**Dual-shaft serial bus servo for small robot joints**

**Who and why**
- For a brand that sells robot kits online to hobbyists and schools.
- Most returns of today's servos are gear trains stripped by a blocked arm, or units shaken loose in the post.

**What it does**
- Turns a joint bracket held on both sides of the servo, and reports its angle.
- 200° in position mode, and endless turning in wheel mode.
- At 7.4 V: 1.62 N m at stall, 390°/s unloaded.
- Carries 0.66 kg steadily on a 50 mm arm.
- No more than 2° of play at the output.

**Must fit**
- Existing brackets: body 40 × 20 mm, passing a 40.5 × 20.5 mm opening, and 40.5 mm between end faces. Output axis 10 mm from one end.
- Moving bracket: seats 43.5 mm apart. One side takes a 25-tooth, 5.9 mm spline horn with an M3 screw; the other a free-turning disc, 6 mm bore, held by a 3 mm tapping screw.
- Fixed bracket, 2 mm tapping screws, measured from the output axis. Driven face: 6.5 (±8 across), 20 and 23 (±7), 27 (centre). Opposite face: 12.1 and 27.9 (±7.9).
- Three-wire half-duplex bus with 5264-type plugs at 2.5 mm pitch, chained from servo to servo.

**Limits**
- Supply 6 to 8.4 V.
- 70 g at most.
- Indoor, dry use.

**Shipping and returns**
- Works after a 1 m drop in its mailer.
- A blocked arm must not break teeth.
- The returns bench reaches the gears with one screwdriver, and can see whether the electronics have been opened.

**Volume and cost**
- 50,000 a year.
- Factory cost about $8, for a $25 shelf price.

**Maker**
- A small-drives firm with moulding, die casting, presswork, turning, milling, gear cutting, sintering, heat treatment, grinding and board assembly. It buys in motors, bearings, connectors and fasteners.

The designer's answer:

The steady load is 0.66 × 9.81 × 0.05 = 0.32 N m, a fifth of stall. What sizes the teeth is a blocked arm on a full battery: 1.62 × 8.4 / 7.4 = 1.84 N m. I use that for every piece in the load path.

**Fitting the reducer beside its motor**

A brushed motor 17 mm across and 20 long gives 7.5 mN m at stall and 18,400 rpm at 7.4 V. At 274.6:1 and an assumed 81% efficiency that makes 1.67 N m and 67 rpm, or 402°/s. A coreless or brushless motor would run cooler, but the $8 aim decides for carbon brushes.

Could the motor sit in line with the output? Between 1.5 mm end walls I have 37.5 mm. Motor and angle sensor take 25, which leaves 12.5 for a deck, the reduction and two 3 mm bearings, while the far half of the body stands empty. So the motor lies parallel to the output, at the far end.

Four spur stages in a row, each on its own axis, need 10.85 + 9 + 9 + 9.3 = 38.2 mm. From the output axis to the far end there are 30. I fold the train: the first and third gears turn separately on one long pin at 10.85, and the second comes back over the motor, at 19.85 against the motor's 20.15.

That puts the second gear's lower bearing right above the motor pinion. A raised hood, moulded on the deck, bridges the pinion and carries a bush. The second wheel is a hat whose toothed rim hangs round the hood, 8.8 mm inside against 8. The first wheel reaches under the hood, so it can't drop in from above. It slides in sideways over the rim and then drops into its nest.

**Teeth that survive a stall**

The stages are 10:52, 12:48 and 12:48 in module 0.3, then 10:33 in module 0.5. The last mesh carries 1,840 / 7.75 = 237 N along the line of action. I estimate 284 MPa at the roots of the output wheel. Module 0.3 would raise that by 0.5 / 0.3, to about 470, so the last stage gets the coarser tooth and a 5.5 mm face. Brass yields at about 310, which leaves too little for the shock of an arm stopped at speed, so the output gear is 42CrMo4, hardened.

The third wheel, only 2 mm wide, comes out near 480 MPa. Brass fails there, so it is hardened 42CrMo4 too. The second and third pinions, which drive these two, are case-hardened, but the ends that carry their wheels are left soft for pressing and staking. The output gear's bearing seats and the third pinion's bore are finished after hardening, which moves them. The first wheel stays brass, which cuts fast and serves the cost aim. The second is still brass in the model, on a soft first pinion; a blocked arm asks for hardened steel in both.

The long pin sees the 237 N near the middle of a 12.3 mm span, and 82 N from the third wheel near its end. As point loads on free ends these make about 780 N mm; over a section modulus of 0.774 mm³ that is about 1,000 MPa. Soft steel would bend, so the pin is 100Cr6 at 60 HRC, ground to 1.99.

The output turns in two 6 × 10 × 3 ball bearings. One is pressed into the gear cover. The other sits inside the output gear's hub and runs on a hollow spigot of the deck, which saves length and leaves the axis free for the sensor. Gear force and a load on a 50 mm arm put at most 181 N on the lower bearing and 128 N on the upper. The static rating is 218 N.

**Centres held by plastic**

A bored metal gear plate would hold the centres better, but it adds a machined piece. I mould the seats in PA6-GF30 and give the teeth room instead. Each fine mesh has 0.088 mm of backlash, most of it taken from the wheels because the pinions' tips are narrow. The hob goes 0.024 deeper so that tips clear roots when centres close. The moulds must place each seat within ±0.065 mm of the long pin's, which is close to the best that moulding does.

Nominal play at the output is 0.063 / 8.25 rad from the last mesh, or 0.44°, plus 0.21° from the third and 0.07° from the first two: about 0.7°. With centres at the open end of their scatter I expect about 1.3°.

**Case, second shaft and sensor**

The case is three mouldings, split across the shaft, so each is drawn along it. The socket windows run out to the rear seam and need no slides. The bracket's disc turns by itself, so the second shaft can be a fixed post moulded on the rear cover, 5.95 mm across and 4.2 long. A load of 1.84 N m on a 50 mm arm is 37 N; even at the post's tip it gives 37 × 4.2 / 20 = 8 MPa at the root. A turning through-shaft would run straight into the sensor and board.

Angle comes from an endless potentiometer on the output axis. Its 3 mm shaft passes through the spigot into a slot in the output gear, so it reads the output itself and not the motor. Its 215° track covers the 200° asked. A magnetic encoder would not wear, but costs more. Wheel mode rules out an end stop.

The board, 20.2 × 16.1 mm, lies at the rear seam beside the motor. It carries two three-pin sockets wired in parallel, one facing each broad side. Two wires go to the motor. Three go to the potentiometer in loops of about 30 mm, so the board can lie beside the case while it is soldered.

**Building it, posting it, opening it again**

Bushes and the bonded motor go into the middle case first. Then come the first gear, its pin, the second gear, the output and the third gear, each in sight and free to turn into mesh. High lips on the middle case guide the gear cover before its bushes meet pin and journal. The case is turned over for potentiometer, board and rear cover.

In a drop the 18 g motor pulls on its glue. Ribs in the rear cover stand 0.2 mm behind it, and others 0.2 behind the board, so neither can travel far.

Four 2 × 32 screws enter from the spline face and hold about 5 mm deep in the rear cover. With them out, the gear cover lifts off and the third gear, output and second gear come out by hand. The first gear needs its pressed pin pulled. The PET label bridges only the rear seam, so the gears can be reached without touching it, while opening the electronics means peeling or cutting it.

**Against the brief**

- Stall torque: to be tested; 1.67 N m by calculation with 7.4 V at the motor. The board's bridge takes about 2.5%, which leaves 1.67 × 0.975 = 1.63 from the socket, against 1.62. A 4-ohm winding would give only 1.58, so the motor has 3% fewer turns of thicker wire, 3.76 ohms, for some 6% more stall current. The 81% is assumed, so the torque has to be measured.
- Speed: to be tested; 402°/s by calculation, before the gears' friction and the bridge's drop. These may take more than the 3% in hand, so a small shortfall is still possible. Here or in torque, it would ask for fewer turns again, at more current.
- Steady load: met on torque, 0.32 N m against 1.62. Copper heat is about 0.38² × 3.76 = 0.54 W; case temperature is to be tested.
- Travel: met, 200° on a 215° track, and endless with no stop.
- Play: about 0.7° nominal and 1.3° at worst, against 2°; to be tested.
- Bracket fit: met, 43.5 mm between seats, 40.5 between end faces, and 40 × 20.1 over the label for the 40.5 × 20.5 opening. Spline, post and screw holes have the sizes and places asked.
- Bus and chaining: met for the plugs, with two parallel sockets at 2.5 mm pitch; half-duplex traffic is to be tested. The sockets' 3 A carries one servo blocked on a full battery, 8.4 / 3.76 = 2.2 A, but not two in a chain, so the host's supply must be fused to suit.
- Supply: to be tested at 6 and 8.4 V; the higher one is the load case for gears, pin and bearings.
- Mass: about 60 g against 70; met by estimate.
- Blocked arm: not met yet. Root stresses stay under yield at a steady stall, but the shock of an arm stopped at speed comes on top, and there is no clutch. The hardened output gear has room for some of it, where brass would stand at 284 of 310 MPa. Brass flanks would also bear over 1,000 MPa and bed in. Steel is stiffer and takes them to about 1,360, and the third wheel's to 1,620, which asks for a yield of 1,620 / 1.6 = 1,010 MPa; 42CrMo4 has more if hardened to 40 HRC or above. The second wheel's brass flanks bear about 830 MPa, over 1.6 × 310 = 500, so it must be steel too, with the first pinion case-hardened. The shock has still to be worked out from the rotor's inertia, to see whether the long pin and the lower bearing, already at 181 of 218 N, stand it. A stall on a full battery also makes 8.4² / 3.76, about 19 W, of heat in a plastic case, so the controller measures the motor's current and cuts the drive when it stays well above the steady load's 0.38 A; how far above and how soon are to be tested.
- Drop: to be tested, and so is the screws' hold when shaken in the post.
- Returns bench: met for reaching the gears, though the first stays on its pressed pin. Whether the film shows careful peeling is to be tested.
- Indoor use: met with plain seams and open windows, which keep out neither water nor fine dust.
- Cost: not costed; each piece has still to be priced at 50,000 a year against the $8. Brushed motor, potentiometer, brass first wheel and moulded seats serve it; the hardened output gear and third pinion cost more to make than soft ones, as will the steel second wheel.

The weakest point is the second mesh. Its wheel rim hangs below both its bushes, and my estimate of centre scatter, 0.113 mm, nearly uses up the 0.115 it has before it binds. The first lots need their centres measured, and both gears must be cut deeper, to keep tips off roots, if they come closer.

The model that follows has no change to second wheel, long pin or lower bearing for the shock of a blocked arm. Until that shock is worked out and the second wheel is steel on a hardened pinion, it holds up the release.

design.py (build123d, millimetres) builds the pieces and their assembly, and ends with product, the parts list, where each made piece names the folder of its shop programs. Its other words: bodies: what moves as one, the first standing still; joins: how the copies of a body hold; joints: a tree, each at 0 in the pose drawn; couples: gears, screws, belts and cables; cables: drawn only; order: each copy with the way it comes from, and how far; show: about six seconds of the product at work; set: formed after fitting; yearly: how many are made in a year; spec: the ratings, loads, sizes and flows of such a product; drives: what moves each axis; tools: tool points with their payload; tolerances: datums, sizes and fits that matter, by piece. Part 1 of 2:

FILE: design.py
from math import acos, atan, cos, pi, radians, sin, sqrt, tan

from build123d import *


# The case's frame: origin on the output axis in the rear face, Z toward the spline,
# X toward the motor, Y toward the label. The three mouldings are drawn in it.

# Case, outside
CASE_L, CASE_W, CASE_H = 40, 20, 40.5
AXIS_IN = 10  # output axis from the near end
CASE_X = CASE_L / 2 - AXIS_IN
REAR_SEAM, FRONT_SEAM = 11.5, 28.5
DRAFT = 0.5  # the case is widest at the rear seam
SHUT_OFF = 3  # lean of the edges along which a mould's halves shut on each other
EDGE_R, SEAM_BREAK, HOLE_BREAK = 1.5, 0.15, 0.1  # long edges; the fine groove at each seam; mouths of the pilot holes
BEVEL_H, BEVEL_IN = 1.5, 0.8
BOSS_D, BOSS_H, BOSS_DRAFT, BOSS_R = 13, 1.5, 15, 0.25
LAND_D, LAND_H = 8, 0.15  # the rear boss's top is a thrust land for the idler disc
POST_D, POST_L, POST_R = 5.95, 4.2, 0.2  # runs in the 6 mm bore of an idler disc
POST_HOLE_D, POST_HOLE_L = 2.5, 6.2  # pilot for a 3 mm washer-head screw
SCREW_IN = 2.1  # case screws from the sides
SCREW_Y = CASE_W / 2 - SCREW_IN
SCREWS = [(CASE_X + sx * (CASE_L / 2 - SCREW_IN), sy * SCREW_Y) for sx in (-1, 1) for sy in (-1, 1)]
NOTCH_DEPTH, NOTCH_REACH, NOTCH_R, NOTCH_DRAFT = 2, 2.3, 1.6, 2  # corner notches; reach from the screw's axis
PILOT_D = 1.6  # for the brackets' 2 mm tapping screws
SIDE_PILOT_X, SIDE_PILOT_Y, SIDE_PILOT_L = 6.5, 8, 3.5
BRACKET_X, BRACKET_R, BRACKET_STEP, BRACKET_PILOT_L = 20, 7, 3, 4.5  # a bracket's 14 mm hole circle
BRACKET_PILOTS = [(BRACKET_X + BRACKET_R, 0)] + [(BRACKET_X + dx, sy * BRACKET_R) for dx in (0, BRACKET_STEP) for sy in (-1, 1)]
REAR_PILOT_X = SCREWS[-1][0] - 2 * SCREW_Y  # a square with the far screw holes
DIMPLE_X, DIMPLE_D, DIMPLE_DEPTH = 16, 2, 0.3
PIP_D, PIP_H = 0.7, 0.2  # in the dimple
WINDOW_X, WINDOW_W, WINDOW_H = 5, 9.8, 5.8  # width at the seam: the sides lean by the shut-off to 9.2 at the sill
LABEL_X, LABEL_Z, LABEL_L, LABEL_H, LABEL_T = 5.2, 14.2, 26, 15.3, 0.1
LABEL_R, LABEL_NOTCH_W, LABEL_NOTCH_R = 0.8, 10, 0.5

# Case, inside
WALL, FLOOR, DECK_T, WELL_DEPTH = 0.9, 1.5, 2.3, 3  # the deck lies at the bottom of a well, below the front seam
DECK_TOP = FRONT_SEAM - WELL_DEPTH
DECK_Z = DECK_TOP - DECK_T
ROOF_Z = CASE_H - FLOOR
COLUMN_R, CORE_R, BAY_R, ROOT_R = 2, 0.3, 0.5, 0.25  # screw columns; corners of the cores; feet of walls and ribs
SCREW_HOLE_D, SCREW_PILOT_D = 2.15, 1.65
FIT = 0.05  # a side, round lips and potentiometer
LEAD_IN, LIP_LEAD_IN, COLUMN_LEAD_IN = 0.3, 0.2, 0.5  # chamfers on seats, bores and pins; on thin lips; on the columns beside the board
LIP_T, FRONT_LIP_T = 0.9, 1.1
LOW_LIP_H, HIGH_LIP_H, HIGH_LIP_X = 0.7, 2, 5  # low under the output wheel; beyond it high, to guide the cover before its bushes meet pin and journal
RIB_T = 1.2
PAD_WALL = 0.8  # round and under pilot holes and bushes
BAY_WALL = WALL + FIT + LIP_T
BAY_END, PARTITION_T, FENCE_W = 13.3, 0.8, 7
LEDGE_XS, LEDGE_REACH = (-3.5, 9), 0.8
BACKSTOP_L, SOCKET_STOP_L, PILOT_COLUMN_D = 2.5, 4.8, 3.6
CORING_D, CORING_DEPTH, CORING_DRAFT = 10.4, 1.2, 2  # behind the rear boss
BEARING_RING_D, SHAFT_HOLE_D, SEAT_RELIEF = 12.4, 6.3, 0.1

# Gear train, greased: module, then teeth, profile shift and thinning of the pinion and of the wheel
# The wheels give most of the backlash that moulded centres need, since the pinions' tips are narrow.
# By ISO 6336, with the root's notch and an even load over the face, the wheels' roots bear 60, 175, 425 and 250 MPa at stall
# (brass yields at 310), and the flanks 180, 350, 680 and, if the output were brass, 465 MPa at the rated load.
# So the third wheel is steel, and the output gear too, for the shock of a blocked arm. Both are hardened, and so are the pinions that drive them.
# In steel the output's flanks bear 570 MPa at the rated load and 1280 at stall.
STAGES = {1: (0.3, (10, 0.35, 0.018), (52, -0.35, 0.07)),
          2: (0.3, (12, 0.35, 0.018), (48, -0.35, 0.07)),
          3: (0.3, (12, 0.35, 0.018), (48, -0.35, 0.07)),
          4: (0.5, (10, 0.4, 0.018), (33, -0.2, 0.045))}
PRESSURE_ANGLE = 20
INFEED = 0.024  # of the hob past full depth: it clears the mate's tips, and gives part of the thinning
ROOT_SPREAD, ROOT_RISE = 0.6, 0.07  # where a root's floor turns into its fillet, as shares of the root's half width and height


class Teeth:
    """Involute teeth as a hob cuts them, 2.25 modules deep and the infeed more."""

    def __init__(self, module, count, shift, thinning):
        self.module, self.count, self.shift, self.thinning = module, count, shift, thinning
        self.mesh_r = module * (count / 2 + shift)
        self.tip_d = 2 * (self.mesh_r + module)
        self.root_d = self.tip_d - 4.5 * module - 2 * INFEED
        self.base_d = module * count * cos(radians(PRESSURE_ANGLE))

    def flank(self, steps=4, to_d=None):
        """(radius, half the tooth's angle) from the root's fillet to the tip, or to a smaller diameter."""
        angle = radians(PRESSURE_ANGLE)
        thickness = self.module * (pi / 2 + 2 * self.shift * tan(angle)) - self.thinning
        half = thickness / (self.module * self.count) + tan(angle) - angle
        foot, tip = (tan(acos(self.base_d / d)) for d in (max(self.root_d + 0.6 * self.module, self.base_d), to_d or self.tip_d))
        rolls = [foot + (tip - foot) * k / steps for k in range(steps + 1)]
        return [(self.base_d / 2 * sqrt(1 + t * t), half - t + atan(t)) for t in rolls]


PINION = {k: Teeth(m, *pinion) for k, (m, pinion, wheel) in STAGES.items()}
WHEEL = {k: Teeth(m, *wheel) for k, (m, pinion, wheel) in STAGES.items()}
CENTRES = {k: PINION[k].mesh_r + WHEEL[k].mesh_r for k in STAGES}
RATIOS = {k: WHEEL[k].count / PINION[k].count for k in STAGES}
LONG_PIN_X = CENTRES[4]
GEAR_2_X = LONG_PIN_X + CENTRES[3]
MOTOR_X = LONG_PIN_X + CENTRES[1]

# Pin, journals and bushes: ground h5 in reamed H7 (honed in the hardened third pinion), 0.01 to 0.024 of play. The output's lost motion is about 1 degree
BORE_D, PIN_D = 2, 1.99
DECK_BORE_D = 1.97  # the long pin's foot is 0.006 to 0.02 tight in the deck's bush
BUSH_D, BUSH_L, BUSH_PROUD, BUSH_BOSS_D = 3.54, 1.7, 0.2, 6  # the bush's outside is knurled, and drawn smooth
BUSH_SEAT_D = 3.5
SEAT_POSITION = 0.13  # zone of each moulded seat that sets a gear's centre, from the long pin's seat
BREAK = 0.1  # edges of the small turned pieces

# Compound gears: a pinion's teeth are turned down to stubs at one end. The wheel's broached hole is pressed over these
# up to the shoulder, and their ends are staked over it, round a plain hub that takes the thrust
# The pinions are of 16MnCr5, a low-carbon steel that upsets cold. The first drives brass and stays unhardened, at about 170 HB:
# its roots bear 160 MPa at stall, and the cold-drawn bar yields at about 400.
# The second and third drive steel and are case-hardened, but for their stubs, which are left soft to be pressed and staked.
HUB_DS = {2: 3, 3: 3, 4: 4}  # by the pinion's stage
BROACH_PILOTS = {2: 3.4, 3: 3.4, 4: 4.7}
STUB_DS = {2: 3.9, 3: 3.9, 4: 5.6}
GRIP = 0.03  # interference of the stubs in the wheel
BORE_RELIEF_D = 2.1  # pressing and staking close a hollow pinion under its wheel, so it runs on the pin only beyond the shoulder
HUB_L, STAKE_T, STAKE_REACH, TOOTH_LEAD_IN = 0.25, 0.15, 0.15, 0.2

# The gears' stack along Z
# Gears 1 and 3 have 0.3 of end play between their bushes, and gear 2 has 0.2. With all of it taken up, 0.2 of PASS is left.
END_PLAY, PASS = 0.1, 0.55  # at each face that a gear runs on; between faces of gears that pass each other
GAP, FLOAT, PIN_FLOAT = 0.2, 0.15, 0.25  # round what moves; end float of the output; behind the ends of pin and journals
WHEEL_1_W, WHEEL_2_W, WHEEL_3_W, OUTPUT_W = 1, 1.3, 2, 5.5
OVERLAP = 0.15  # of a pinion's teeth past its mate's face
HAT_D, HAT_BORE = 10.4, 8.8
DECK_BUSH_Z = DECK_TOP + BUSH_PROUD - BUSH_L
GEAR_1_Z = DECK_TOP + BUSH_PROUD + END_PLAY
WHEEL_1_Z = GEAR_1_Z + HUB_L
WHEEL_2_Z = WHEEL_1_Z + WHEEL_1_W + PASS
GEAR_3_Z = WHEEL_2_Z + WHEEL_2_W + PASS
WHEEL_4_Z = GEAR_3_Z + OVERLAP
WHEEL_3_Z = WHEEL_4_Z + OUTPUT_W + PASS
GEARS_TOP = WHEEL_3_Z + WHEEL_3_W + HUB_L
COVER_BUSH_Z = GEARS_TOP + END_PLAY
PAD_Z = WHEEL_4_Z + OUTPUT_W + FLOAT + GAP  # the cover's pads end above the output wheel

# Gear 1 slides in over the rim along a lane, which puts a flat on hood and spigot, and drops into a nest in the well
LANE_W, NEST_D = WHEEL[1].tip_d + 2 * GAP, 16.5
LANE_LIFT = FRONT_SEAM + END_PLAY - GEAR_1_Z
HOOD_D, HOOD_NOSE_D, HOOD_ROOM_D = 8, BUSH_SEAT_D + 2 * PAD_WALL, 4.4  # the raised boss over the motor pinion, which carries gear 2's lower bush
HOOD_ROOF_Z = WHEEL_1_Z + WHEEL_1_W + LANE_LIFT + GAP
NOSE_OPENING_D = HOOD_NOSE_D + 2 * (HOOD_ROOF_Z - DECK_TOP) * tan(radians(SHUT_OFF))  # in the deck, for the core that forms the nose's underside
HOOD_BUSH_Z = HOOD_ROOF_Z + PAD_WALL
HOOD_TOP = HOOD_BUSH_Z + BUSH_L - BUSH_PROUD
GEAR_2_Z = HOOD_BUSH_Z + BUSH_L + END_PLAY
HAT_H = WHEEL_3_Z - PASS - WHEEL_2_Z
HAT_WEB = WHEEL_3_Z - PASS - GEAR_2_Z - HUB_L
PINION_1_L, PINION_2_L, PINION_3_L = GEAR_3_Z - END_PLAY - GEAR_1_Z, GEARS_TOP - GEAR_2_Z, GEARS_TOP - GEAR_3_Z
PINION_1_TEETH_L = WHEEL_2_Z + WHEEL_2_W + OVERLAP - GEAR_1_Z
PINION_2_TEETH_L = PINION_2_L - HUB_L + OVERLAP
JOURNAL_L = END_PLAY + BUSH_L - PIN_FLOAT
LONG_PIN_L = GEARS_TOP + JOURNAL_L - DECK_BUSH_Z

# Bearings: MR106ZZ, static rating 218 N; the lower one takes 145 N at stall
# Each outer ring is pressed in, for which the bearings have the large clearance MC5; the inner rings slide on.
BEARING_BORE, BEARING_D, BEARING_W = 6, 10, 3
RING_T, SHIELD_SINK = 0.45, 0.15  # land of each ring's face; the shields lie below it
SEAT_D = 5.99  # shaft and spigot
RECESS_D, COVER_SEAT_D = 9.985, 9.96  # fine-bored to P6 in the hardened output gear, 0.004 to 0.02 tight; moulded in the cover
UPPER_BEARING_Z = COVER_BUSH_Z + END_PLAY
LOWER_BEARING_Z = WHEEL_2_Z
COLLAR_D = 6.8

# Output gear, from its hub's face
SPLINE_TEETH, SPLINE_D, SPLINE_ROOT_D = 25, 5.9, 5.25  # the standard 25T servo spline: grooves of 90 degrees
SPLINE_OUT, SPLINE_L, SPLINE_CHAMFER = 4.4, 3.8, 0.3
NECK_D, NECK_L = 5.2, 1
THREAD_D, THREAD_PITCH, THREAD_L, THREAD_HOLE_L, THREAD_CSK = 3, 0.5, 6, 7.8, 3.9
OUTPUT_Z = LOWER_BEARING_Z + GAP / 2
OUTPUT_L = CASE_H + BOSS_H + SPLINE_OUT - OUTPUT_Z
OUTPUT_WHEEL_Z = WHEEL_4_Z - OUTPUT_Z
SHOULDER_Z = UPPER_BEARING_Z - FLOAT - OUTPUT_Z
HUB_D, SHOULDER_D = 12, 6.5  # the third wheel is lowered past the shoulder
RECESS_L = LOWER_BEARING_Z + BEARING_W - OUTPUT_Z
RELIEF_D, RELIEF_L = 8, 0.3  # clears the lower bearing's inner ring

# Motor
MOTOR_D, MOTOR_L, MOTOR_CAP = 17, 20, 1.2
MOTOR_EDGE_R, MOTOR_CAN_T = 0.8, 0.4
SHAFT_PLAY, SHAFT_FLOAT = 0.02, 0.05  # a side and endwise, in the bearings of motor and potentiometer
MOTOR_BOSS_D, MOTOR_BOSS_H = 6, 1.2
MOTOR_SHAFT_D, MOTOR_PINION_BORE = 1.5, 1.48  # reamed H7 on h6: 0.004 to 0.02 tight, which holds 55 mN m at least
MOTOR_PINION_L, MOTOR_PINION_Z = 2, DECK_TOP + END_PLAY
MOTOR_TAG_Y, MOTOR_TAG_L, MOTOR_TAG_W = 5.5, 1.3, 1.5
TAG_T = 0.3  # solder tags of motor and potentiometer
MOTOR_PLAY, MOTOR_BOSS_PLAY = 0.05, 0.01  # a side: the glue's gap at the pocket's floor; the boss, which centres the pinion
MOTOR_POCKET_R = MOTOR_D / 2 + MOTOR_PLAY + (DECK_Z - REAR_SEAM) * tan(radians(DRAFT))
MOTOR_SEAT_D, MOTOR_SEAT_BAND = MOTOR_BOSS_D + 2 * MOTOR_BOSS_PLAY, 0.04  # the band is plus or minus

# Potentiometer: its boss centres it under the spigot, and its blade slides in the output's slot
POT_W, POT_H, POT_CORNER, POT_SINK = 9.6, 5, 2.8, 0.5
POT_Z, POT_BORE_L = DECK_Z + POT_SINK, 4
POT_HUB_D, POT_HUB_H, POT_SEAT_D = 4, 1, 4.02
POT_SHAFT_D, POT_SHAFT_L, POT_BLADE_T, POT_BLADE_L, POT_HOLE_D = 3, 9.2, 1.49, 2.6, 3.2
SLOT_L, SLOT_W, SLOT_DEPTH = 4.4, 1.5, 2.5  # 0.5 deeper than the blade reaches
POT_PROUD = 0.15  # of its bosses, so that the screws' washers clamp it
POT_LUG_X, POT_LUG_PITCH, POT_LUG_L = -3.6, 1.8, 1.8
POT_SCREW_AT, POT_BOSS_D, POT_PILOT_D, POT_PILOT_L = 4.7, 3.4, 1.4, 4.8
POT_SCREWS = [(s * POT_SCREW_AT, -s * POT_SCREW_AT) for s in (-1, 1)]

# Screws: thread, pitch, length, head across, head high
CASE_SCREW = (2, 0.65, 32, 3.4, 1.3)
POT_SCREW, POT_CROWN_D, POT_WASHER_T = (1.7, 0.55, 4, 4.8, 1.2), 3, 0.4
CROSS_FLOOR, CROSS_TURN = 0.2, 30

# Bus sockets: Molex 5268-03, for 5264 plugs
SOCKET_W, SOCKET_H, SOCKET_L, SOCKET_PITCH = 9.9, 4.9, 7.9, 2.5
SOCKET_BACK, SOCKET_ROOM, SOCKET_WALL, SOCKET_FOOT, SOCKET_KEY = 1.3, 5.4, 0.55, 0.7, 1.1
SOCKET_ROOM_KEY, GUIDE_W, GUIDE_H, GUIDE_ANGLE = 0.8, 1.2, 0.4, 50
LATCH_Z, LATCH_IN, LATCH_L, LATCH_W, LATCH_SLIT = 3.1, 1.2, 3, 1.8, 0.4
SOCKET_Y = 1.85  # the tails from the board's middle
CONTACT_D, CONTACT_Z, CONTACT_L, CONTACT_TAIL, CONTACT_POINT = 0.7, 2, 5.7, 3.4, 0.2

# Control board
BOARD_T, BOARD_PLAY = 1.2, 0.1
BOARD_FLOAT, SOCKET_FLOAT = 0.2, 0.4  # over the rear cover's ribs: board 0.12, socket 0.2 and moulding 0.05 of tolerance
BOARD_Z = REAR_SEAM - BOARD_T
BOARD_W = CASE_W - 2 * (BAY_WALL + BOARD_PLAY)
BOARD_X0, BOARD_X1 = -BOARD_W / 2, 12.5
BOARD_R, BOARD_NOTCH_R = 0.5, 1
SOCKET_HOLES = [(WINDOW_X + k * SOCKET_PITCH, s * SOCKET_Y) for s in (-1, 1) for k in (-1, 0, 1)]
MOTOR_HOLES = [(10.9, s * 5.1) for s in (-1, 1)]
POT_HOLES = [(-3.2 + k * 1.5, 6.3) for k in (-1, 0, 1)]
SOCKET_HOLE_D, MOTOR_HOLE_D, POT_HOLE_WIRE_D = 0.85, 0.7, 0.6
MOTOR_WIRE_D, POT_WIRE_D = 0.9, 0.6
WIRE_BEND, POT_LOOP_X, POT_LOOP_STEP = 3.6, 6, 0.8  # radius in diameters; where the potentiometer's wires turn back, and how far apart

# Ratings at 7.4 V. The motor's 3.76 ohms take 1.97 A at stall (1.6 A at 6 V): 7.5 mN m, through 275:1 at 81 per cent, less 2.5 per cent in the bridge.
VOLTS, MOST_VOLTS, MOTOR_OHMS = 7.4, 8.4, 3.76
STALL_TORQUE, SPEED, TRAVEL = 1.62, 390, 200
PAYLOAD, ARM = 0.66, 50  # the steady load, a fifth of stall: kg on a lever

UP = (Align.CENTER, Align.CENTER, Align.MIN)
DOWN = (Align.CENTER, Align.CENTER, Align.MAX)


def polar(r, a):
    return (r * cos(a), r * sin(a))


def level(z):
    return Plane.XY.offset(z)


def lean(z):
    """How far the draft has drawn the case's sides in at height z."""
    return abs(z - REAR_SEAM) * tan(radians(DRAFT))


def case_outline(z, inset=0):
    inset += lean(z)
    with BuildSketch(level(z)) as outline:
        with Locations((CASE_X, 0)):
            RectangleRounded(CASE_L - 2 * inset, CASE_W - 2 * inset, EDGE_R - inset)
    return outline.sketch


def corner_squares(z, reach, radius, screws=SCREWS, side=8):
    """A square at each screw that reaches so far inward from it and runs out past the case's corner."""
    with BuildSketch(level(z)) as squares:
        out = side / 2 - reach
        with Locations([(x + (out if x > CASE_X else -out), y + (out if y > 0 else -out)) for x, y in screws]):
            RectangleRounded(side, side, radius)
    return squares.sketch


def cover_room(z, inset=0, rounded=True):
    """The inside of a cover at its rim: within the wall, round the four screw columns."""
    wall = WALL + lean(z) + inset
    with BuildSketch(level(z)) as room:
        with Locations((CASE_X, 0)):
            Rectangle(CASE_L - 2 * wall, CASE_W - 2 * wall)
        add(corner_squares(0, COLUMN_R + inset, COLUMN_R + inset), mode=Mode.SUBTRACT)
        if rounded:
            round_corners(CORE_R)
    return room.sketch


def round_corners(radius):
    """Rounds every outside corner of the sketch in hand."""
    offset(amount=-radius)
    offset(amount=radius)


def drafted(sketch, height, angle=DRAFT):
    """A level sketch drawn up by height, or down if that is negative, narrowing by the draft."""
    faces = [face if face.normal_at().Z > 0 else -face for face in sketch.faces()]
    solids = [Solid.extrude_taper(face, (0, 0, abs(height)), angle) for face in faces]
    return solids if height > 0 else [solid.mirror(level(faces[0].center().Z)) for solid in solids]


def floor_edges(part, z):
    """The edges of the largest level face at height z."""
    return part.faces().filter_by(Plane.XY).filter_by_position(Axis.Z, z - FIT, z + FIT).sort_by(SortBy.AREA)[-1].edges()


def blind_seat(d, depth):
    """Sinks a flat-bottomed hole with a lead-in at each place in hand."""
    Cylinder(d / 2, depth, align=DOWN, mode=Mode.SUBTRACT)
    Cone(d / 2, d / 2 + LEAD_IN, LEAD_IN, align=DOWN, mode=Mode.SUBTRACT)


def pilot_hole(d, depth):
    """Sinks a pilot hole with a broken edge at each place in hand."""
    Cylinder(d / 2, depth, align=DOWN, mode=Mode.SUBTRACT)
    Cone(d / 2, d / 2 + HOLE_BREAK, HOLE_BREAK, align=DOWN, mode=Mode.SUBTRACT)


def lane(mode=Mode.SUBTRACT, align=Align.CENTER):
    """Takes gear 1's lane out of the sketch in hand."""
    with Locations((LONG_PIN_X, 0)):
        Rectangle(LANE_W, CASE_W, align=(Align.CENTER, align), mode=mode)


def well_outline():
    """The inside of the front lips and of the well under them, with gear 1's nest."""
    with BuildSketch(level(FRONT_SEAM)) as well:
        add(cover_room(FRONT_SEAM, FIT + FRONT_LIP_T, rounded=False))
        with Locations((LONG_PIN_X, 0)):
            Circle(NEST_D / 2)
    return well.sketch


def pot_outline(z, play=0):
    with BuildSketch(level(z)) as outline:
        Rectangle(POT_W + 2 * play, POT_W + 2 * play)
        chamfer(outline.vertices(), POT_CORNER)
    return outline.sketch


def tooth_outline(teeth, z=0):
    """A gear's section, one tooth on +X."""
    flank, pitch = teeth.flank(), 2 * pi / teeth.count
    root, (foot, foot_a), (tip, tip_a) = teeth.root_d / 2, flank[0], flank[-1]
    gap = pitch / 2 - foot_a
    hollow = [(foot, gap), (root + ROOT_RISE * (foot - root), ROOT_SPREAD * gap)]
    hollow = [(r, -half) for r, half in hollow] + [(root, 0)] + hollow[::-1]
    with BuildSketch(level(z)) as outline:
        with BuildLine():
            for a in (k * pitch for k in range(teeth.count)):
                for side in (-1, 1):
                    Spline([polar(r, a + side * half) for r, half in flank])
                ThreePointArc(polar(tip, a - tip_a), polar(tip, a), polar(tip, a + tip_a))
                Spline([polar(r, a + pitch / 2 + half) for r, half in hollow])
        make_face()
    return outline.sketch


def spline_points():
    """The serration's section: tips and roots in turn."""
    pitch, tip, root = 2 * pi / SPLINE_TEETH, SPLINE_D / 2, SPLINE_ROOT_D / 2
    half = acos(root / tip / sqrt(2)) - pi / 4  # where a groove's flank meets the outside
    return [polar(r, k * pitch + a) for k in range(SPLINE_TEETH) for r, a in ((tip, -half), (root, 0), (tip, half))]


def broach_points(stage):
    """The hole that takes a pinion's stubs: their form, smaller by the interference."""
    teeth = PINION[stage]
    flank = [(r, half - GRIP / 2 / r) for r, half in teeth.flank(2, STUB_DS[stage] - GRIP)]
    tooth = [(r, -half) for r, half in flank] + flank[::-1]
    return [polar(r, 2 * pi * k / teeth.count + a) for k in range(teeth.count) for r, a in tooth]


def broached_hole(stage, top):
    """Cuts the hole for a pinion's stubs down from top, where the ribs between them have a lead-in."""
    pilot, mouth = BROACH_PILOTS[stage] / 2, STUB_DS[stage] / 2 - GRIP
    with BuildSketch(level(top)) as hole:
        Polygon(*broach_points(stage), align=None)
    extrude(hole.sketch, -top, mode=Mode.SUBTRACT)
    with Locations((0, 0, top)):
        CounterSinkHole(pilot, mouth, top, 90)


def make_gear_cover():
    bearing_top = UPPER_BEARING_Z + BEARING_W
    boss_z = COVER_BUSH_Z + BUSH_PROUD
    pad_r = PILOT_D / 2 + PAD_WALL
    with BuildPart() as cover:
        extrude(case_outline(FRONT_SEAM), CASE_H - FRONT_SEAM, taper=DRAFT)
        face = cover.faces().sort_by(Axis.Z)[-1]
        chamfer(face.edges(), BEVEL_IN, BEVEL_H, reference=face)
        with BuildSketch(level(CASE_H)):
            Circle(BOSS_D / 2)
        extrude(amount=BOSS_H, taper=BOSS_DRAFT)
        fillet(cover.edges().group_by(Axis.Z)[-1], BOSS_R)
        extrude(cover_room(FRONT_SEAM), ROOF_Z - FRONT_SEAM, taper=DRAFT, mode=Mode.SUBTRACT)

        # Pads under the corner notches and round the pilot holes
        with BuildSketch(level(ROOF_Z)):
            add(corner_squares(0, NOTCH_REACH + WALL, NOTCH_R + WALL))
            with Locations([(SIDE_PILOT_X, s * (SIDE_PILOT_Y + pad_r)) for s in (-1, 1)]):
                SlotCenterToCenter(2 * pad_r, 2 * pad_r, rotation=90)
            add(case_outline(ROOF_Z, WALL / 2), mode=Mode.INTERSECT)
        extrude(amount=PAD_Z - ROOF_Z)
        with BuildSketch(level(ROOF_Z), mode=Mode.PRIVATE) as deep_pads:
            add(corner_squares(0, pad_r, pad_r, [(BRACKET_X, s * BRACKET_R) for s in (-1, 1)], side=CASE_W))
            with Locations((BRACKET_X + BRACKET_R + pad_r, 0)):
                SlotCenterToCenter(2 * pad_r, 2 * pad_r)
            add(case_outline(ROOF_Z, WALL / 2), mode=Mode.INTERSECT)
        add(drafted(deep_pads.sketch, FLOOR - BRACKET_PILOT_L - PAD_WALL))

        # Bearing ring and bush bosses, tied by a rib
        with BuildSketch(level(ROOF_Z)):
            Circle(BEARING_RING_D / 2)
            with Locations((LONG_PIN_X, 0), (GEAR_2_X, 0)):
                Circle(BUSH_BOSS_D / 2)
            Rectangle(BRACKET_X + BRACKET_R, RIB_T, align=(Align.MIN, Align.CENTER))
        extrude(amount=boss_z - ROOF_Z)
        fillet(floor_edges(cover, ROOF_Z), ROOT_R)
        with Locations((LONG_PIN_X, 0, PAD_Z)):  # the third wheel's room between the pads
            Cylinder(WHEEL[3].tip_d / 2 + GAP, COVER_BUSH_Z - PAD_Z, align=UP, mode=Mode.SUBTRACT)
        with BuildSketch(Plane.XZ):
            seat_r = COVER_SEAT_D / 2
            Polygon((0, boss_z), (seat_r + LEAD_IN, boss_z), (seat_r, boss_z + LEAD_IN), (seat_r, bearing_top), (seat_r - RING_T, bearing_top),
                    (seat_r - RING_T, bearing_top + SEAT_RELIEF), (SHAFT_HOLE_D / 2, bearing_top + SEAT_RELIEF),
                    (SHAFT_HOLE_D / 2, CASE_H + BOSS_H), (0, CASE_H + BOSS_H), align=None)
        revolve(axis=Axis.Z, mode=Mode.SUBTRACT)
        with Locations([Pos(x, 0, boss_z) * Rot(180, 0, 0) for x in (LONG_PIN_X, GEAR_2_X)]):
            blind_seat(BUSH_SEAT_D, COVER_BUSH_Z + BUSH_L - boss_z)

        # Corner notches, screw holes, the brackets' pilot holes and the dimple
        add(drafted(corner_squares(CASE_H, NOTCH_REACH, NOTCH_R), -NOTCH_DEPTH, NOTCH_DRAFT), mode=Mode.SUBTRACT)
        with Locations([(x, y, FRONT_SEAM) for x, y in SCREWS]):
            Cylinder(SCREW_HOLE_D / 2, CASE_H - FRONT_SEAM, align=UP, mode=Mode.SUBTRACT)
        with Locations([(SIDE_PILOT_X, s * SIDE_PILOT_Y, CASE_H) for s in (-1, 1)]):
            pilot_hole(PILOT_D, SIDE_PILOT_L)
        with Locations([(x, y, CASE_H) for x, y in BRACKET_PILOTS]):
            pilot_hole(PILOT_D, BRACKET_PILOT_L)
        with Locations((DIMPLE_X, 0, CASE_H)):
            Cone(DIMPLE_D / 3, DIMPLE_D / 2, DIMPLE_DEPTH, align=DOWN, mode=Mode.SUBTRACT)
        with Locations((DIMPLE_X, 0, CASE_H - DIMPLE_DEPTH)):
            Cone(PIP_D / 2, PIP_D / 3, PIP_H, align=UP)
    return cover.part


def make_middle_case():
    bay_y = CASE_W / 2 - BAY_WALL
    spigot_top = LOWER_BEARING_Z + BEARING_W
    with BuildPart() as case:
        extrude(case_outline(REAR_SEAM), FRONT_SEAM - REAR_SEAM, taper=DRAFT)
        chamfer(case.edges().group_by(Axis.Z)[0] + case.edges().group_by(Axis.Z)[-1], SEAM_BREAK)

        # Bay for potentiometer and board, with the board's ledges, and the motor's pocket
        with BuildSketch(level(REAR_SEAM)):
            with Locations((BAY_END, 0)):
                Rectangle(BAY_END + bay_y, 2 * bay_y, align=(Align.MAX, Align.CENTER))
            add(corner_squares(0, COLUMN_R, COLUMN_R, SCREWS[:2]), mode=Mode.SUBTRACT)
            with Locations((MOTOR_X, 0)):
                Circle(MOTOR_POCKET_R + PARTITION_T, mode=Mode.SUBTRACT)
            with Locations([(x, s * bay_y) for x in LEDGE_XS for s in (-1, 1)]):
                Rectangle(RIB_T, 2 * LEDGE_REACH, mode=Mode.SUBTRACT)
            round_corners(BAY_R)
        extrude(amount=DECK_Z - REAR_SEAM, taper=DRAFT, mode=Mode.SUBTRACT)
        with BuildSketch(level(REAR_SEAM)):
            with Locations((MOTOR_X, 0)):
                Circle(MOTOR_POCKET_R)
        extrude(amount=DECK_Z - REAR_SEAM, taper=DRAFT, mode=Mode.SUBTRACT)
        fillet(case.edges().filter_by_position(Axis.Z, DECK_Z - FIT, DECK_Z + FIT), ROOT_R)

        # Rear lips: they enter the rear cover, and fence the board on all four sides
        lip_start = SCREWS[0][0] + COLUMN_R + CORE_R + FIT
        lip_end = REAR_PILOT_X - PILOT_COLUMN_D / 2 - GAP
        with BuildSketch(level(REAR_SEAM)):
            with Locations((MOTOR_X, 0)):
                Circle(MOTOR_POCKET_R + PARTITION_T)
                Circle(MOTOR_POCKET_R, mode=Mode.SUBTRACT)
            Rectangle(2 * MOTOR_X, FENCE_W, mode=Mode.INTERSECT)
            with Locations([(lip_start, s * (bay_y + LIP_T / 2)) for s in (-1, 1)]):
                Rectangle(lip_end - lip_start, LIP_T, align=(Align.MIN, Align.CENTER))
            with Locations((-bay_y - LIP_T / 2, 0)):
                Rectangle(LIP_T, -2 * lip_start)
        extrude(amount=-BOARD_T)
        chamfer(case.edges().group_by(Axis.Z)[0], LIP_LEAD_IN)

        # Potentiometer's bosses, pocket and seat
        with BuildSketch(level(DECK_Z), mode=Mode.PRIVATE) as bosses:
            with Locations(POT_SCREWS):
                Circle(POT_BOSS_D / 2)
            with Locations(POT_SCREWS[0]):  # a web to the screw column beside it
                Rectangle(POT_BOSS_D, RIB_T, rotation=135, align=(Align.MIN, Align.CENTER))
        add(drafted(bosses.sketch, POT_SINK - POT_H + POT_PROUD))
        extrude(pot_outline(POT_Z - POT_H, 2 * FIT), POT_H, taper=DRAFT, mode=Mode.SUBTRACT)
        with Locations([(x, y, POT_Z - POT_H) for x, y in POT_SCREWS]):
            Cylinder(POT_PILOT_D / 2, POT_PILOT_L, align=UP, mode=Mode.SUBTRACT)
        with Locations(Pos(0, 0, POT_Z) * Rot(180, 0, 0)):
            blind_seat(POT_SEAT_D, POT_HUB_H + GAP)

        # The well, and the lips for the gear cover: open where gear 1 comes in, and its stop on the other side
        add(drafted(well_outline(), -WELL_DEPTH), mode=Mode.SUBTRACT)
        for start, end, height in ((-AXIS_IN, LONG_PIN_X - LANE_W / 2, LOW_LIP_H), (HIGH_LIP_X, CASE_L, HIGH_LIP_H)):
            with BuildSketch(level(FRONT_SEAM)):
                add(cover_room(FRONT_SEAM, FIT))
                add(well_outline(), mode=Mode.SUBTRACT)
                lane(align=Align.MIN)
                with Locations((start, 0)):
                    Rectangle(end - start, CASE_W, align=(Align.MIN, Align.CENTER), mode=Mode.INTERSECT)
            extrude(amount=height)
            chamfer(case.edges().group_by(Axis.Z)[-1], LIP_LEAD_IN)

        # The lower bearing's collar and spigot
        with BuildSketch(level(DECK_TOP)):
            Circle(COLLAR_D / 2)
            lane()
        extrude(amount=LOWER_BEARING_Z - DECK_TOP)
        with BuildSketch(level(LOWER_BEARING_Z)):
            Circle(SEAT_D / 2)
            lane()
        extrude(amount=BEARING_W)
        chamfer(case.edges().group_by(Axis.Z)[-1], LEAD_IN)
        with Locations((0, 0, POT_Z)):
            Cylinder(POT_HOLE_D / 2, spigot_top - POT_Z, align=UP, mode=Mode.SUBTRACT)

        # Hood over the motor pinion, open toward gear 1; the motor's seat, and the opening in the deck under the hood's nose
        with BuildSketch(level(DECK_TOP)):
            with Locations((GEAR_2_X, 0)):
                Circle(HOOD_D / 2)
            lane()
        extrude(amount=HOOD_TOP - DECK_TOP, taper=DRAFT)
        with BuildSketch(level(DECK_Z)):
            with Locations((MOTOR_X, 0)):
                Circle(HOOD_ROOM_D / 2)
        extrude(amount=HOOD_ROOF_Z - DECK_Z, taper=DRAFT, mode=Mode.SUBTRACT)
        with BuildSketch(level(HOOD_ROOF_Z)):
            with Locations((GEAR_2_X, 0)):
                Circle(HOOD_NOSE_D / 2)
        extrude(amount=HOOD_TOP - HOOD_ROOF_Z, taper=DRAFT)
        with Locations(Pos(MOTOR_X, 0, DECK_Z) * Rot(180, 0, 0)):
            blind_seat(MOTOR_SEAT_D, MOTOR_BOSS_H + GAP)
        with BuildSketch(level(DECK_Z)):
            with Locations((GEAR_2_X, 0)):
                Circle(NOSE_OPENING_D / 2)
            lane(Mode.INTERSECT)
        extrude(amount=DECK_T, mode=Mode.SUBTRACT)
        with Locations((GEAR_2_X, 0, HOOD_TOP), (LONG_PIN_X, 0, DECK_TOP)):
            blind_seat(BUSH_SEAT_D, BUSH_L - BUSH_PROUD)

        # Screw holes, narrowest in the middle, where the mould's pins meet
        half = (FRONT_SEAM - REAR_SEAM) / 2
        waist, mouth = SCREW_HOLE_D / 2, SCREW_HOLE_D / 2 + half * tan(radians(DRAFT))
        with Locations([(x, y, REAR_SEAM + half) for x, y in SCREWS]):
            Cone(waist, mouth, half, align=UP, mode=Mode.SUBTRACT)
            Cone(mouth, waist, half, align=DOWN, mode=Mode.SUBTRACT)
    return case.part


def window_outline():
    """The two socket windows, seen from the seam."""
    with BuildSketch(level(REAR_SEAM)) as windows:
        with Locations([(WINDOW_X, s * CASE_W / 2) for s in (-1, 1)]):
            Rectangle(WINDOW_W, 4 * WALL)
    return windows.sketch


def make_rear_cover():
    inner_y = CASE_W / 2 - WALL
    motor_end = DECK_Z - MOTOR_L
    with BuildPart() as cover:
        add(drafted(case_outline(REAR_SEAM), -REAR_SEAM))
        face = cover.faces().sort_by(Axis.Z)[0]
        chamfer(face.edges(), BEVEL_IN, BEVEL_H, reference=face)
        Cone(BOSS_D / 2 - (BOSS_H - LAND_H) * tan(radians(BOSS_DRAFT)), BOSS_D / 2, BOSS_H - LAND_H, align=DOWN)
        fillet(cover.edges().group_by(Axis.Z)[0], BOSS_R)
        Cylinder(LAND_D / 2, BOSS_H, align=DOWN)
        with Locations((0, 0, -BOSS_H)):
            Cone(POST_D / 2 - POST_L * tan(radians(DRAFT)), POST_D / 2, POST_L, align=DOWN)
        fillet(cover.edges().group_by(Axis.Z)[0], POST_R)

        # The room, with two more columns for a bracket's screws, pointed to pass the board
        add(drafted(cover_room(REAR_SEAM), FLOOR - REAR_SEAM), mode=Mode.SUBTRACT)
        with BuildSketch(level(FLOOR)):
            with Locations([(REAR_PILOT_X, s * (SCREW_Y + PILOT_COLUMN_D / 2)) for s in (-1, 1)]):
                SlotCenterToCenter(PILOT_COLUMN_D, PILOT_COLUMN_D, rotation=90)
        columns = extrude(amount=REAR_SEAM - FLOOR, taper=DRAFT, mode=Mode.PRIVATE)
        with BuildPart():
            add(columns)
            chamfer(edges().group_by(Axis.Z)[-1], COLUMN_LEAD_IN)
            add(drafted(case_outline(REAR_SEAM, WALL / 2), -REAR_SEAM), mode=Mode.INTERSECT)
        add(drafted(window_outline(), -WINDOW_H, SHUT_OFF), mode=Mode.SUBTRACT)

        # Ribs behind the board, the sockets' solid backs and the motor
        with BuildSketch(level(FLOOR)):
            with Locations([(LEDGE_XS[0], s * (inner_y - LEDGE_REACH)) for s in (-1, 1)]):
                Rectangle(RIB_T, 2 * LEDGE_REACH + WALL / 2)
        extrude(amount=BOARD_Z - BOARD_FLOAT - FLOOR, taper=DRAFT)
        with BuildSketch(level(FLOOR)):
            with Locations((LEDGE_XS[1], 0)):
                Rectangle(RIB_T, SOCKET_STOP_L)
        extrude(amount=BOARD_Z - SOCKET_H - SOCKET_FLOAT - FLOOR, taper=DRAFT)
        with BuildSketch(level(FLOOR)):
            with Locations([(MOTOR_X + s * (MOTOR_D - BACKSTOP_L + WALL) / 2, 0) for s in (-1, 1)]):
                Rectangle(BACKSTOP_L, RIB_T)
        extrude(amount=motor_end - GAP - FLOOR, taper=DRAFT)
        fillet(floor_edges(cover, FLOOR), ROOT_R)

        # Coring behind the boss, between four ribs
        with BuildSketch(level(FLOOR), mode=Mode.PRIVATE) as coring:
            Circle(CORING_D / 2)
            Circle(POST_D / 2, mode=Mode.SUBTRACT)
            Rectangle(BOSS_D, RIB_T, mode=Mode.SUBTRACT)
            Rectangle(RIB_T, BOSS_D, mode=Mode.SUBTRACT)
        add(drafted(coring.sketch, -CORING_DEPTH, CORING_DRAFT), mode=Mode.SUBTRACT)

        with Locations((0, 0, -BOSS_H - POST_L)):
            Cylinder(POST_HOLE_D / 2, POST_HOLE_L, align=UP, mode=Mode.SUBTRACT)
        with Locations([(x, y, REAR_SEAM) for x, y in SCREWS]):
            CounterSinkHole(SCREW_PILOT_D / 2, SCREW_PILOT_D / 2 + LEAD_IN, REAR_SEAM, 90)
        with Locations([Pos(REAR_PILOT_X, s * SCREW_Y) * Rot(180, 0, 0) for s in (-1, 1)]):
            pilot_hole(PILOT_D, BRACKET_PILOT_L)
        with Locations([(REAR_PILOT_X, s * SCREW_Y, REAR_SEAM) for s in (-1, 1)]):
            Cylinder(PILOT_D / 2, REAR_SEAM - BRACKET_PILOT_L - FLOOR, align=DOWN, mode=Mode.SUBTRACT)  # coring
    return cover.part

def label_points():
    """Corners (x, y, radius) of the label, with its notch round the window."""
    left, right = WINDOW_X - LABEL_X - LABEL_NOTCH_W / 2, WINDOW_X - LABEL_X + LABEL_NOTCH_W / 2
    x, y, seam = LABEL_L / 2, LABEL_H / 2, LABEL_Z - REAR_SEAM
    notch = [(right, y), (right, seam), (left, seam), (left, y)]
    return [(-x, -y, LABEL_R), (x, -y, LABEL_R), (x, y, LABEL_R), *[(*p, LABEL_NOTCH_R) for p in notch], (-x, y, LABEL_R)]


def make_label():  # flat, though the film follows the case's draft
    with BuildPart() as label:
        with BuildSketch() as outline:
            Polygon(*[(x, y) for x, y, r in label_points()], align=None)
            for x, y, r in label_points():
                fillet(outline.vertices().sort_by_distance((x, y, 0))[0], r)
        extrude(amount=LABEL_T)
    return label.part


def make_output_gear():
    seat_top, spline_z = OUTPUT_L - SPLINE_L - NECK_L, OUTPUT_L - SPLINE_L
    with BuildPart() as gear:
        Cylinder(HUB_D / 2, OUTPUT_WHEEL_Z, align=UP)
        chamfer(gear.edges().group_by(Axis.Z)[0], 2 * BREAK)
        extrude(tooth_outline(WHEEL[4], OUTPUT_WHEEL_Z), OUTPUT_W)
        Cylinder(SHOULDER_D / 2, SHOULDER_Z, align=UP)
        Cylinder(SEAT_D / 2, seat_top, align=UP)
        chamfer(gear.edges().group_by(Axis.Z)[-1], LEAD_IN)
        Cylinder(NECK_D / 2, spline_z, align=UP)
        with BuildSketch(level(spline_z)):
            Polygon(*spline_points(), align=None)
        extrude(amount=SPLINE_L)
        with BuildSketch(Plane.XZ):  # the spline is chamfered at both ends
            r = SPLINE_D / 2
            for z, inward in ((spline_z, 1), (OUTPUT_L, -1)):
                Polygon(*[(r - SPLINE_CHAMFER, z), (r + GAP, z), (r + GAP, z + inward * (SPLINE_CHAMFER + GAP))][::inward], align=None)
        revolve(axis=Axis.Z, mode=Mode.SUBTRACT)
        with Locations((0, 0, OUTPUT_L)):
            CounterSinkHole(THREAD_D / 2, THREAD_CSK / 2, THREAD_L, 90)
            Cylinder((THREAD_D - THREAD_PITCH) / 2, THREAD_HOLE_L, align=DOWN, mode=Mode.SUBTRACT)

        # Lower bearing's recess and the potentiometer's slot
        Cylinder(RECESS_D / 2, RECESS_L, align=UP, mode=Mode.SUBTRACT)
        chamfer(gear.edges().group_by(Axis.Z)[0].sort_by(SortBy.RADIUS)[0], LEAD_IN)
        Cylinder(RELIEF_D / 2, RECESS_L + RELIEF_L, align=UP, mode=Mode.SUBTRACT)
        with BuildSketch(level(RECESS_L + RELIEF_L)):
            SlotOverall(SLOT_L, SLOT_W)
        extrude(amount=SLOT_DEPTH, mode=Mode.SUBTRACT)
        chamfer(floor_edges(gear, RECESS_L + RELIEF_L).sort_by(SortBy.LENGTH)[:-1], LEAD_IN)
    return gear.part


def make_motor_pinion():
    r = PINION[1].tip_d / 2
    with BuildPart() as gear:
        extrude(tooth_outline(PINION[1]), MOTOR_PINION_L)
        with BuildSketch(Plane.XZ):  # lead-in for the first wheel
            Polygon((r - TOOTH_LEAD_IN, MOTOR_PINION_L), (r + BREAK, MOTOR_PINION_L - TOOTH_LEAD_IN - BREAK), (r + BREAK, MOTOR_PINION_L), align=None)
        revolve(axis=Axis.Z, mode=Mode.SUBTRACT)
        with Locations(Rot(180, 0, 0)):
            CounterSinkHole(MOTOR_PINION_BORE / 2, MOTOR_PINION_BORE / 2 + LEAD_IN, MOTOR_PINION_L, 90)
    return gear.part


def stepped_teeth(stage, seat_l, length, staked):
    """A pinion's teeth, turned down to stubs where the wheel sits. Before staking, the stubs run to z = 0 and are chamfered."""
    r, hub, stub = PINION[stage].tip_d / 2, HUB_DS[stage] / 2, STUB_DS[stage] / 2
    head, head_z, shoulder = stub + STAKE_REACH, HUB_L - STAKE_T, HUB_L + seat_l
    end = [(hub, 0), (hub, head_z), (head, head_z), (head, HUB_L), (stub, HUB_L)] if staked else [(stub - HUB_L, 0), (stub, HUB_L)]
    extrude(tooth_outline(PINION[stage]), length)
    with BuildSketch(Plane.XZ) as turned:
        Polygon((0, 0), *end, (stub, shoulder), (r + BREAK, shoulder), (r + BREAK, length - TOOTH_LEAD_IN - BREAK), (r - TOOTH_LEAD_IN, length), (0, length), align=None)
    revolve(turned.sketch, Axis.Z, mode=Mode.INTERSECT)


def pin_bore(length, d=BORE_D):
    """A reamed bore, with the lead-in at the upper end."""
    with Locations((0, 0, length)):
        CounterSinkHole(d / 2, d / 2 + LEAD_IN, length, 90)


def bore_relief(seat_l):
    """Opens a pinion's bore from the staked end to the wheel's shoulder."""
    Cylinder(BORE_RELIEF_D / 2, HUB_L + seat_l, align=UP, mode=Mode.SUBTRACT)


def make_pinion_1(staked=True):
    with BuildPart() as gear:
        stepped_teeth(2, WHEEL_1_W, PINION_1_TEETH_L, staked)
        Cylinder(HUB_DS[2] / 2, PINION_1_L, align=UP)
        pin_bore(PINION_1_L)
        bore_relief(WHEEL_1_W)
    return gear.part


def make_pinion_2(staked=True):  # cut on its shaft, which turns in two bushes 7 apart
    with BuildPart() as gear:
        stepped_teeth(3, HAT_WEB, PINION_2_TEETH_L, staked)
        Cylinder(HUB_DS[3] / 2, PINION_2_L, align=UP)
        with Locations((0, 0, -JOURNAL_L)):
            Cylinder(PIN_D / 2, PINION_2_L + 2 * JOURNAL_L, align=UP)
        chamfer(gear.edges().group_by(Axis.Z)[0] + gear.edges().group_by(Axis.Z)[-1], LEAD_IN)
    return gear.part


def make_pinion_3(staked=True):
    with BuildPart() as gear:
        stepped_teeth(4, WHEEL_3_W, PINION_3_L, staked)
        pin_bore(PINION_3_L)
        bore_relief(WHEEL_3_W)
    return gear.part


def flat_wheel(stage, width):
    with BuildPart() as wheel:
        extrude(tooth_outline(WHEEL[stage]), width)
        broached_hole(stage + 1, width)
    return wheel.part


def make_wheel_1():
    return flat_wheel(1, WHEEL_1_W)


def make_wheel_2():  # a hat whose rim hangs down round the hood
    with BuildPart() as wheel:
        extrude(tooth_outline(WHEEL[2]), WHEEL_2_W)
        Cylinder(HAT_D / 2, HAT_H, align=UP)
        chamfer(wheel.edges().group_by(Axis.Z)[-1], 2 * BREAK)
        Cylinder(HAT_BORE / 2, HAT_H - HAT_WEB, align=UP, mode=Mode.SUBTRACT)
        chamfer(wheel.edges().group_by(Axis.Z)[0].sort_by(SortBy.LENGTH)[-1], LEAD_IN)
        broached_hole(3, HAT_H)
    return wheel.part


def make_wheel_3():
    return flat_wheel(3, WHEEL_3_W)


def make_long_pin():
    with BuildPart() as pin:
        Cylinder(PIN_D / 2, LONG_PIN_L, align=UP)
        chamfer(pin.edges().filter_by(GeomType.CIRCLE), LEAD_IN)
    return pin.part


def bush(bore):
    """The outside's lead-in is at the end that is pressed in, and the bore's at the other."""
    with BuildPart() as sleeve:
        Cylinder(BUSH_D / 2, BUSH_L, align=UP)
        chamfer(sleeve.edges().group_by(Axis.Z)[0], LEAD_IN)
        chamfer(sleeve.edges().group_by(Axis.Z)[-1], BREAK)
        pin_bore(BUSH_L, bore)
    return sleeve.part


def make_pin_bush():
    return bush(BORE_D)


def make_deck_bush():
    return bush(DECK_BORE_D)


def board_outline():
    """Notched for the screw columns and hollowed for the fence, which leaves two ears for the motor's wires."""
    with BuildSketch() as outline:
        with Locations((BOARD_X0, 0)):
            Rectangle(BOARD_X1 - BOARD_X0, BOARD_W, align=(Align.MIN, Align.CENTER))
        add(corner_squares(0, COLUMN_R + 2 * FIT, BOARD_NOTCH_R, SCREWS[:2]), mode=Mode.SUBTRACT)
        with Locations((MOTOR_X, 0)):
            Circle(MOTOR_POCKET_R + PARTITION_T + BOARD_PLAY, mode=Mode.SUBTRACT)
        with Locations([(REAR_PILOT_X, s * SCREW_Y) for s in (-1, 1)]):
            Circle(PILOT_COLUMN_D / 2 + BOARD_PLAY + GAP, mode=Mode.SUBTRACT)
        round_corners(BOARD_R)
    return outline.sketch


def make_control_board():
    with BuildPart() as board:
        extrude(board_outline(), BOARD_T)
        for spots, d in ((SOCKET_HOLES, SOCKET_HOLE_D), (MOTOR_HOLES, MOTOR_HOLE_D), (POT_HOLES, POT_HOLE_WIRE_D)):
            with Locations(spots):
                Hole(d / 2)
    return board.part


def make_bus_socket():
    """On the board at z = 0, its tails on the X axis, its mouth toward +Y."""
    mouth = Plane.XZ.offset(SOCKET_BACK - SOCKET_L)
    with BuildPart() as socket:
        with BuildSketch(mouth) as shell:
            Rectangle(SOCKET_W, SOCKET_H, align=(Align.CENTER, Align.MIN))
            chamfer(shell.vertices().group_by(Axis.Y)[0], SOCKET_KEY)  # the chamfers key the plug
        extrude(amount=SOCKET_L)
        with BuildSketch(mouth) as room:
            with Locations((0, SOCKET_FOOT)):
                Rectangle(SOCKET_W - 2 * SOCKET_WALL, SOCKET_H - SOCKET_FOOT - SOCKET_WALL, align=(Align.CENTER, Align.MIN))
            chamfer(room.vertices().group_by(Axis.Y)[0], SOCKET_ROOM_KEY)
            with Locations([(s * SOCKET_PITCH / 2, SOCKET_FOOT) for s in (-1, 1)]):
                Trapezoid(GUIDE_W, GUIDE_H, GUIDE_ANGLE, align=(Align.CENTER, Align.MIN), mode=Mode.SUBTRACT)  # guide ribs
        extrude(amount=SOCKET_ROOM, mode=Mode.SUBTRACT)
        with BuildSketch(Plane.YZ):  # latch windows in the end walls, slit to the mouth
            with Locations((SOCKET_L - SOCKET_BACK, LATCH_Z)):
                Rectangle(LATCH_L, LATCH_SLIT)
                with Locations((-LATCH_IN, 0)):
                    Rectangle(LATCH_L, LATCH_W, align=(Align.MAX, Align.CENTER))
        extrude(amount=SOCKET_W, both=True, mode=Mode.SUBTRACT)
        with Locations([(k * SOCKET_PITCH, 0) for k in (-1, 0, 1)]):
            add(make_socket_contact(), mode=Mode.SUBTRACT)
    return socket.part


def make_socket_contact():
    with BuildPart() as contact:
        with BuildLine(Plane.YZ):
            FilletPolyline((0, -CONTACT_TAIL), (0, CONTACT_Z), (CONTACT_L, CONTACT_Z), radius=CONTACT_D)
        with BuildSketch(level(-CONTACT_TAIL)):
            Circle(CONTACT_D / 2)
        sweep()
        chamfer(contact.faces().sort_by(Axis.Y)[-1].edges(), CONTACT_POINT)
    return contact.part


def make_bearing_inner():
    with BuildPart() as ring:
        Cylinder(BEARING_BORE / 2 + RING_T, BEARING_W, align=UP)
        Hole(BEARING_BORE / 2)
        chamfer(ring.edges().filter_by(GeomType.CIRCLE).group_by(SortBy.RADIUS)[0], BREAK)
    return ring.part


def make_bearing_outer():  # with the shields and the room of the balls
    with BuildPart() as ring:
        Cylinder(BEARING_D / 2, BEARING_W, align=UP)
        chamfer(ring.edges().filter_by(GeomType.CIRCLE), BREAK)
        Hole(BEARING_BORE / 2 + RING_T + FIT)
        with Locations((0, 0, 0), (0, 0, BEARING_W)):
            Cylinder(BEARING_D / 2 - RING_T, 2 * SHIELD_SINK, mode=Mode.SUBTRACT)
    return ring.part


def make_motor():  # its front face on z = 0
    with BuildPart() as motor:
        Cylinder(MOTOR_D / 2, MOTOR_L - MOTOR_CAP, align=DOWN)
        fillet(motor.edges().group_by(Axis.Z)[-1], MOTOR_EDGE_R)
        Cylinder(MOTOR_D / 2 - MOTOR_CAN_T, MOTOR_L, align=DOWN)
        fillet(motor.edges().group_by(Axis.Z)[0], MOTOR_CAN_T / 2)
        Cylinder(MOTOR_BOSS_D / 2, MOTOR_BOSS_H, align=UP)
        with Locations((0, 0, -MOTOR_L)):
            Cylinder(MOTOR_BOSS_D / 2, MOTOR_BOSS_H, align=DOWN)
            with Locations((0, -MOTOR_TAG_Y), (0, MOTOR_TAG_Y)):
                Box(MOTOR_TAG_W, TAG_T, MOTOR_TAG_L, align=DOWN)
        with Locations((0, 0, -MOTOR_L)):
            Cylinder(MOTOR_SHAFT_D / 2 + SHAFT_PLAY, MOTOR_L + MOTOR_BOSS_H, align=UP, mode=Mode.SUBTRACT)
    return motor.part


def make_motor_shaft():
    with BuildPart() as shaft:
        with Locations((0, 0, SHAFT_FLOAT - MOTOR_L)):
            Cylinder(MOTOR_SHAFT_D / 2, MOTOR_L - SHAFT_FLOAT + MOTOR_PINION_Z - DECK_Z + MOTOR_PINION_L, align=UP)
        chamfer(shaft.edges().group_by(Axis.Z)[-1], BREAK)
    return shaft.part


def make_potentiometer():  # its front face on z = 0
    with BuildPart() as pot:
        extrude(pot_outline(0), -POT_H)
        with Locations([(POT_LUG_X, k * POT_LUG_PITCH, -POT_H) for k in (-1, 0, 1)]):
            Box(TAG_T, POT_LUG_PITCH / 2, POT_LUG_L, align=DOWN)
        Cylinder(POT_HUB_D / 2, POT_HUB_H, align=UP)
        with Locations((0, 0, POT_HUB_H)):
            Cylinder(POT_SHAFT_D / 2 + SHAFT_PLAY, POT_HUB_H + POT_BORE_L, align=DOWN, mode=Mode.SUBTRACT)
    return pot.part


def make_potentiometer_shaft():
    with BuildPart() as shaft:
        with Locations((0, 0, POT_SHAFT_L)):
            Cylinder(POT_SHAFT_D / 2, POT_SHAFT_L + POT_BORE_L - SHAFT_FLOAT, align=DOWN)
        with Locations([(0, s * (POT_BLADE_T + POT_SHAFT_D) / 2, POT_SHAFT_L) for s in (-1, 1)]):
            Box(POT_SHAFT_D, POT_SHAFT_D, POT_BLADE_L, align=DOWN, mode=Mode.SUBTRACT)
        chamfer(shaft.edges().group_by(Axis.Z)[-1].filter_by(GeomType.LINE), LEAD_IN)
    return shaft.part


def cross_head_screw(size, crown_d, washer_t=0):
    """The head's underside on z = 0, the shank toward -z."""
    d, pitch, length, head_d, head_h = size
    with BuildPart() as screw:
        Cylinder(crown_d / 2, head_h, align=UP)
        fillet(screw.edges().group_by(Axis.Z)[-1], 0.7 * head_h)
        fillet(screw.edges().group_by(Axis.Z)[0], 0.15 * head_h)
        if washer_t:
            Cylinder(head_d / 2, washer_t, align=UP)
        Cylinder(d / 2, length, align=DOWN)
        chamfer(screw.edges().group_by(Axis.Z)[0], d / 5)
        for turn in (0, 90):
            with BuildSketch(Plane.XZ.rotated((0, 0, turn))):
                Polygon((-0.55 * d, head_h), (-0.15 * d, CROSS_FLOOR), (0.15 * d, CROSS_FLOOR), (0.55 * d, head_h), align=None)
            extrude(amount=d / 8, both=True, mode=Mode.SUBTRACT)
    return screw.part


def make_case_screw():
    return cross_head_screw(CASE_SCREW, CASE_SCREW[3])


def make_potentiometer_screw():
    return cross_head_screw(POT_SCREW, POT_CROWN_D, POT_WASHER_T)


AXIS_Z = CASE_L - AXIS_IN
STANDING = Location(Plane(origin=(CASE_H, 0, AXIS_Z), x_dir=(0, 0, -1), z_dir=(-1, 0, 0)))
FRONT, REAR = [-1, 0, 0], [1, 0, 0]


def at(x, y, z, turn=0):
    return STANDING * Pos(x, y, z) * Rot(0, 0, turn)


def point(x, y, z):
    return [round(v, 3) for v in at(x, y, z).position]


def way(x, y, z):
    return [-z, -y, -x]


def meshed(stage, wheel_turn, toward):
    """The turn at which a stage's pinion, lying in the direction toward, meshes with its wheel."""
    return toward + 180 + 180 / PINION[stage].count - (wheel_turn - toward) * RATIOS[stage]


GEAR_3_TURN = meshed(4, 0, 0) % (360 / PINION[4].count)
GEAR_2_TURN = meshed(3, GEAR_3_TURN, 0)
GEAR_1_TURN = meshed(2, GEAR_2_TURN, 180)
MOTOR_TURN = meshed(1, GEAR_1_TURN, 0)
OVER = Rot(180, 0, 0)
SOCKET_PLACES = [at(WINDOW_X, s * SOCKET_Y, BOARD_Z, turn) * Rot(0, 180, 0) for s, turn in ((1, 0), (-1, 180))]
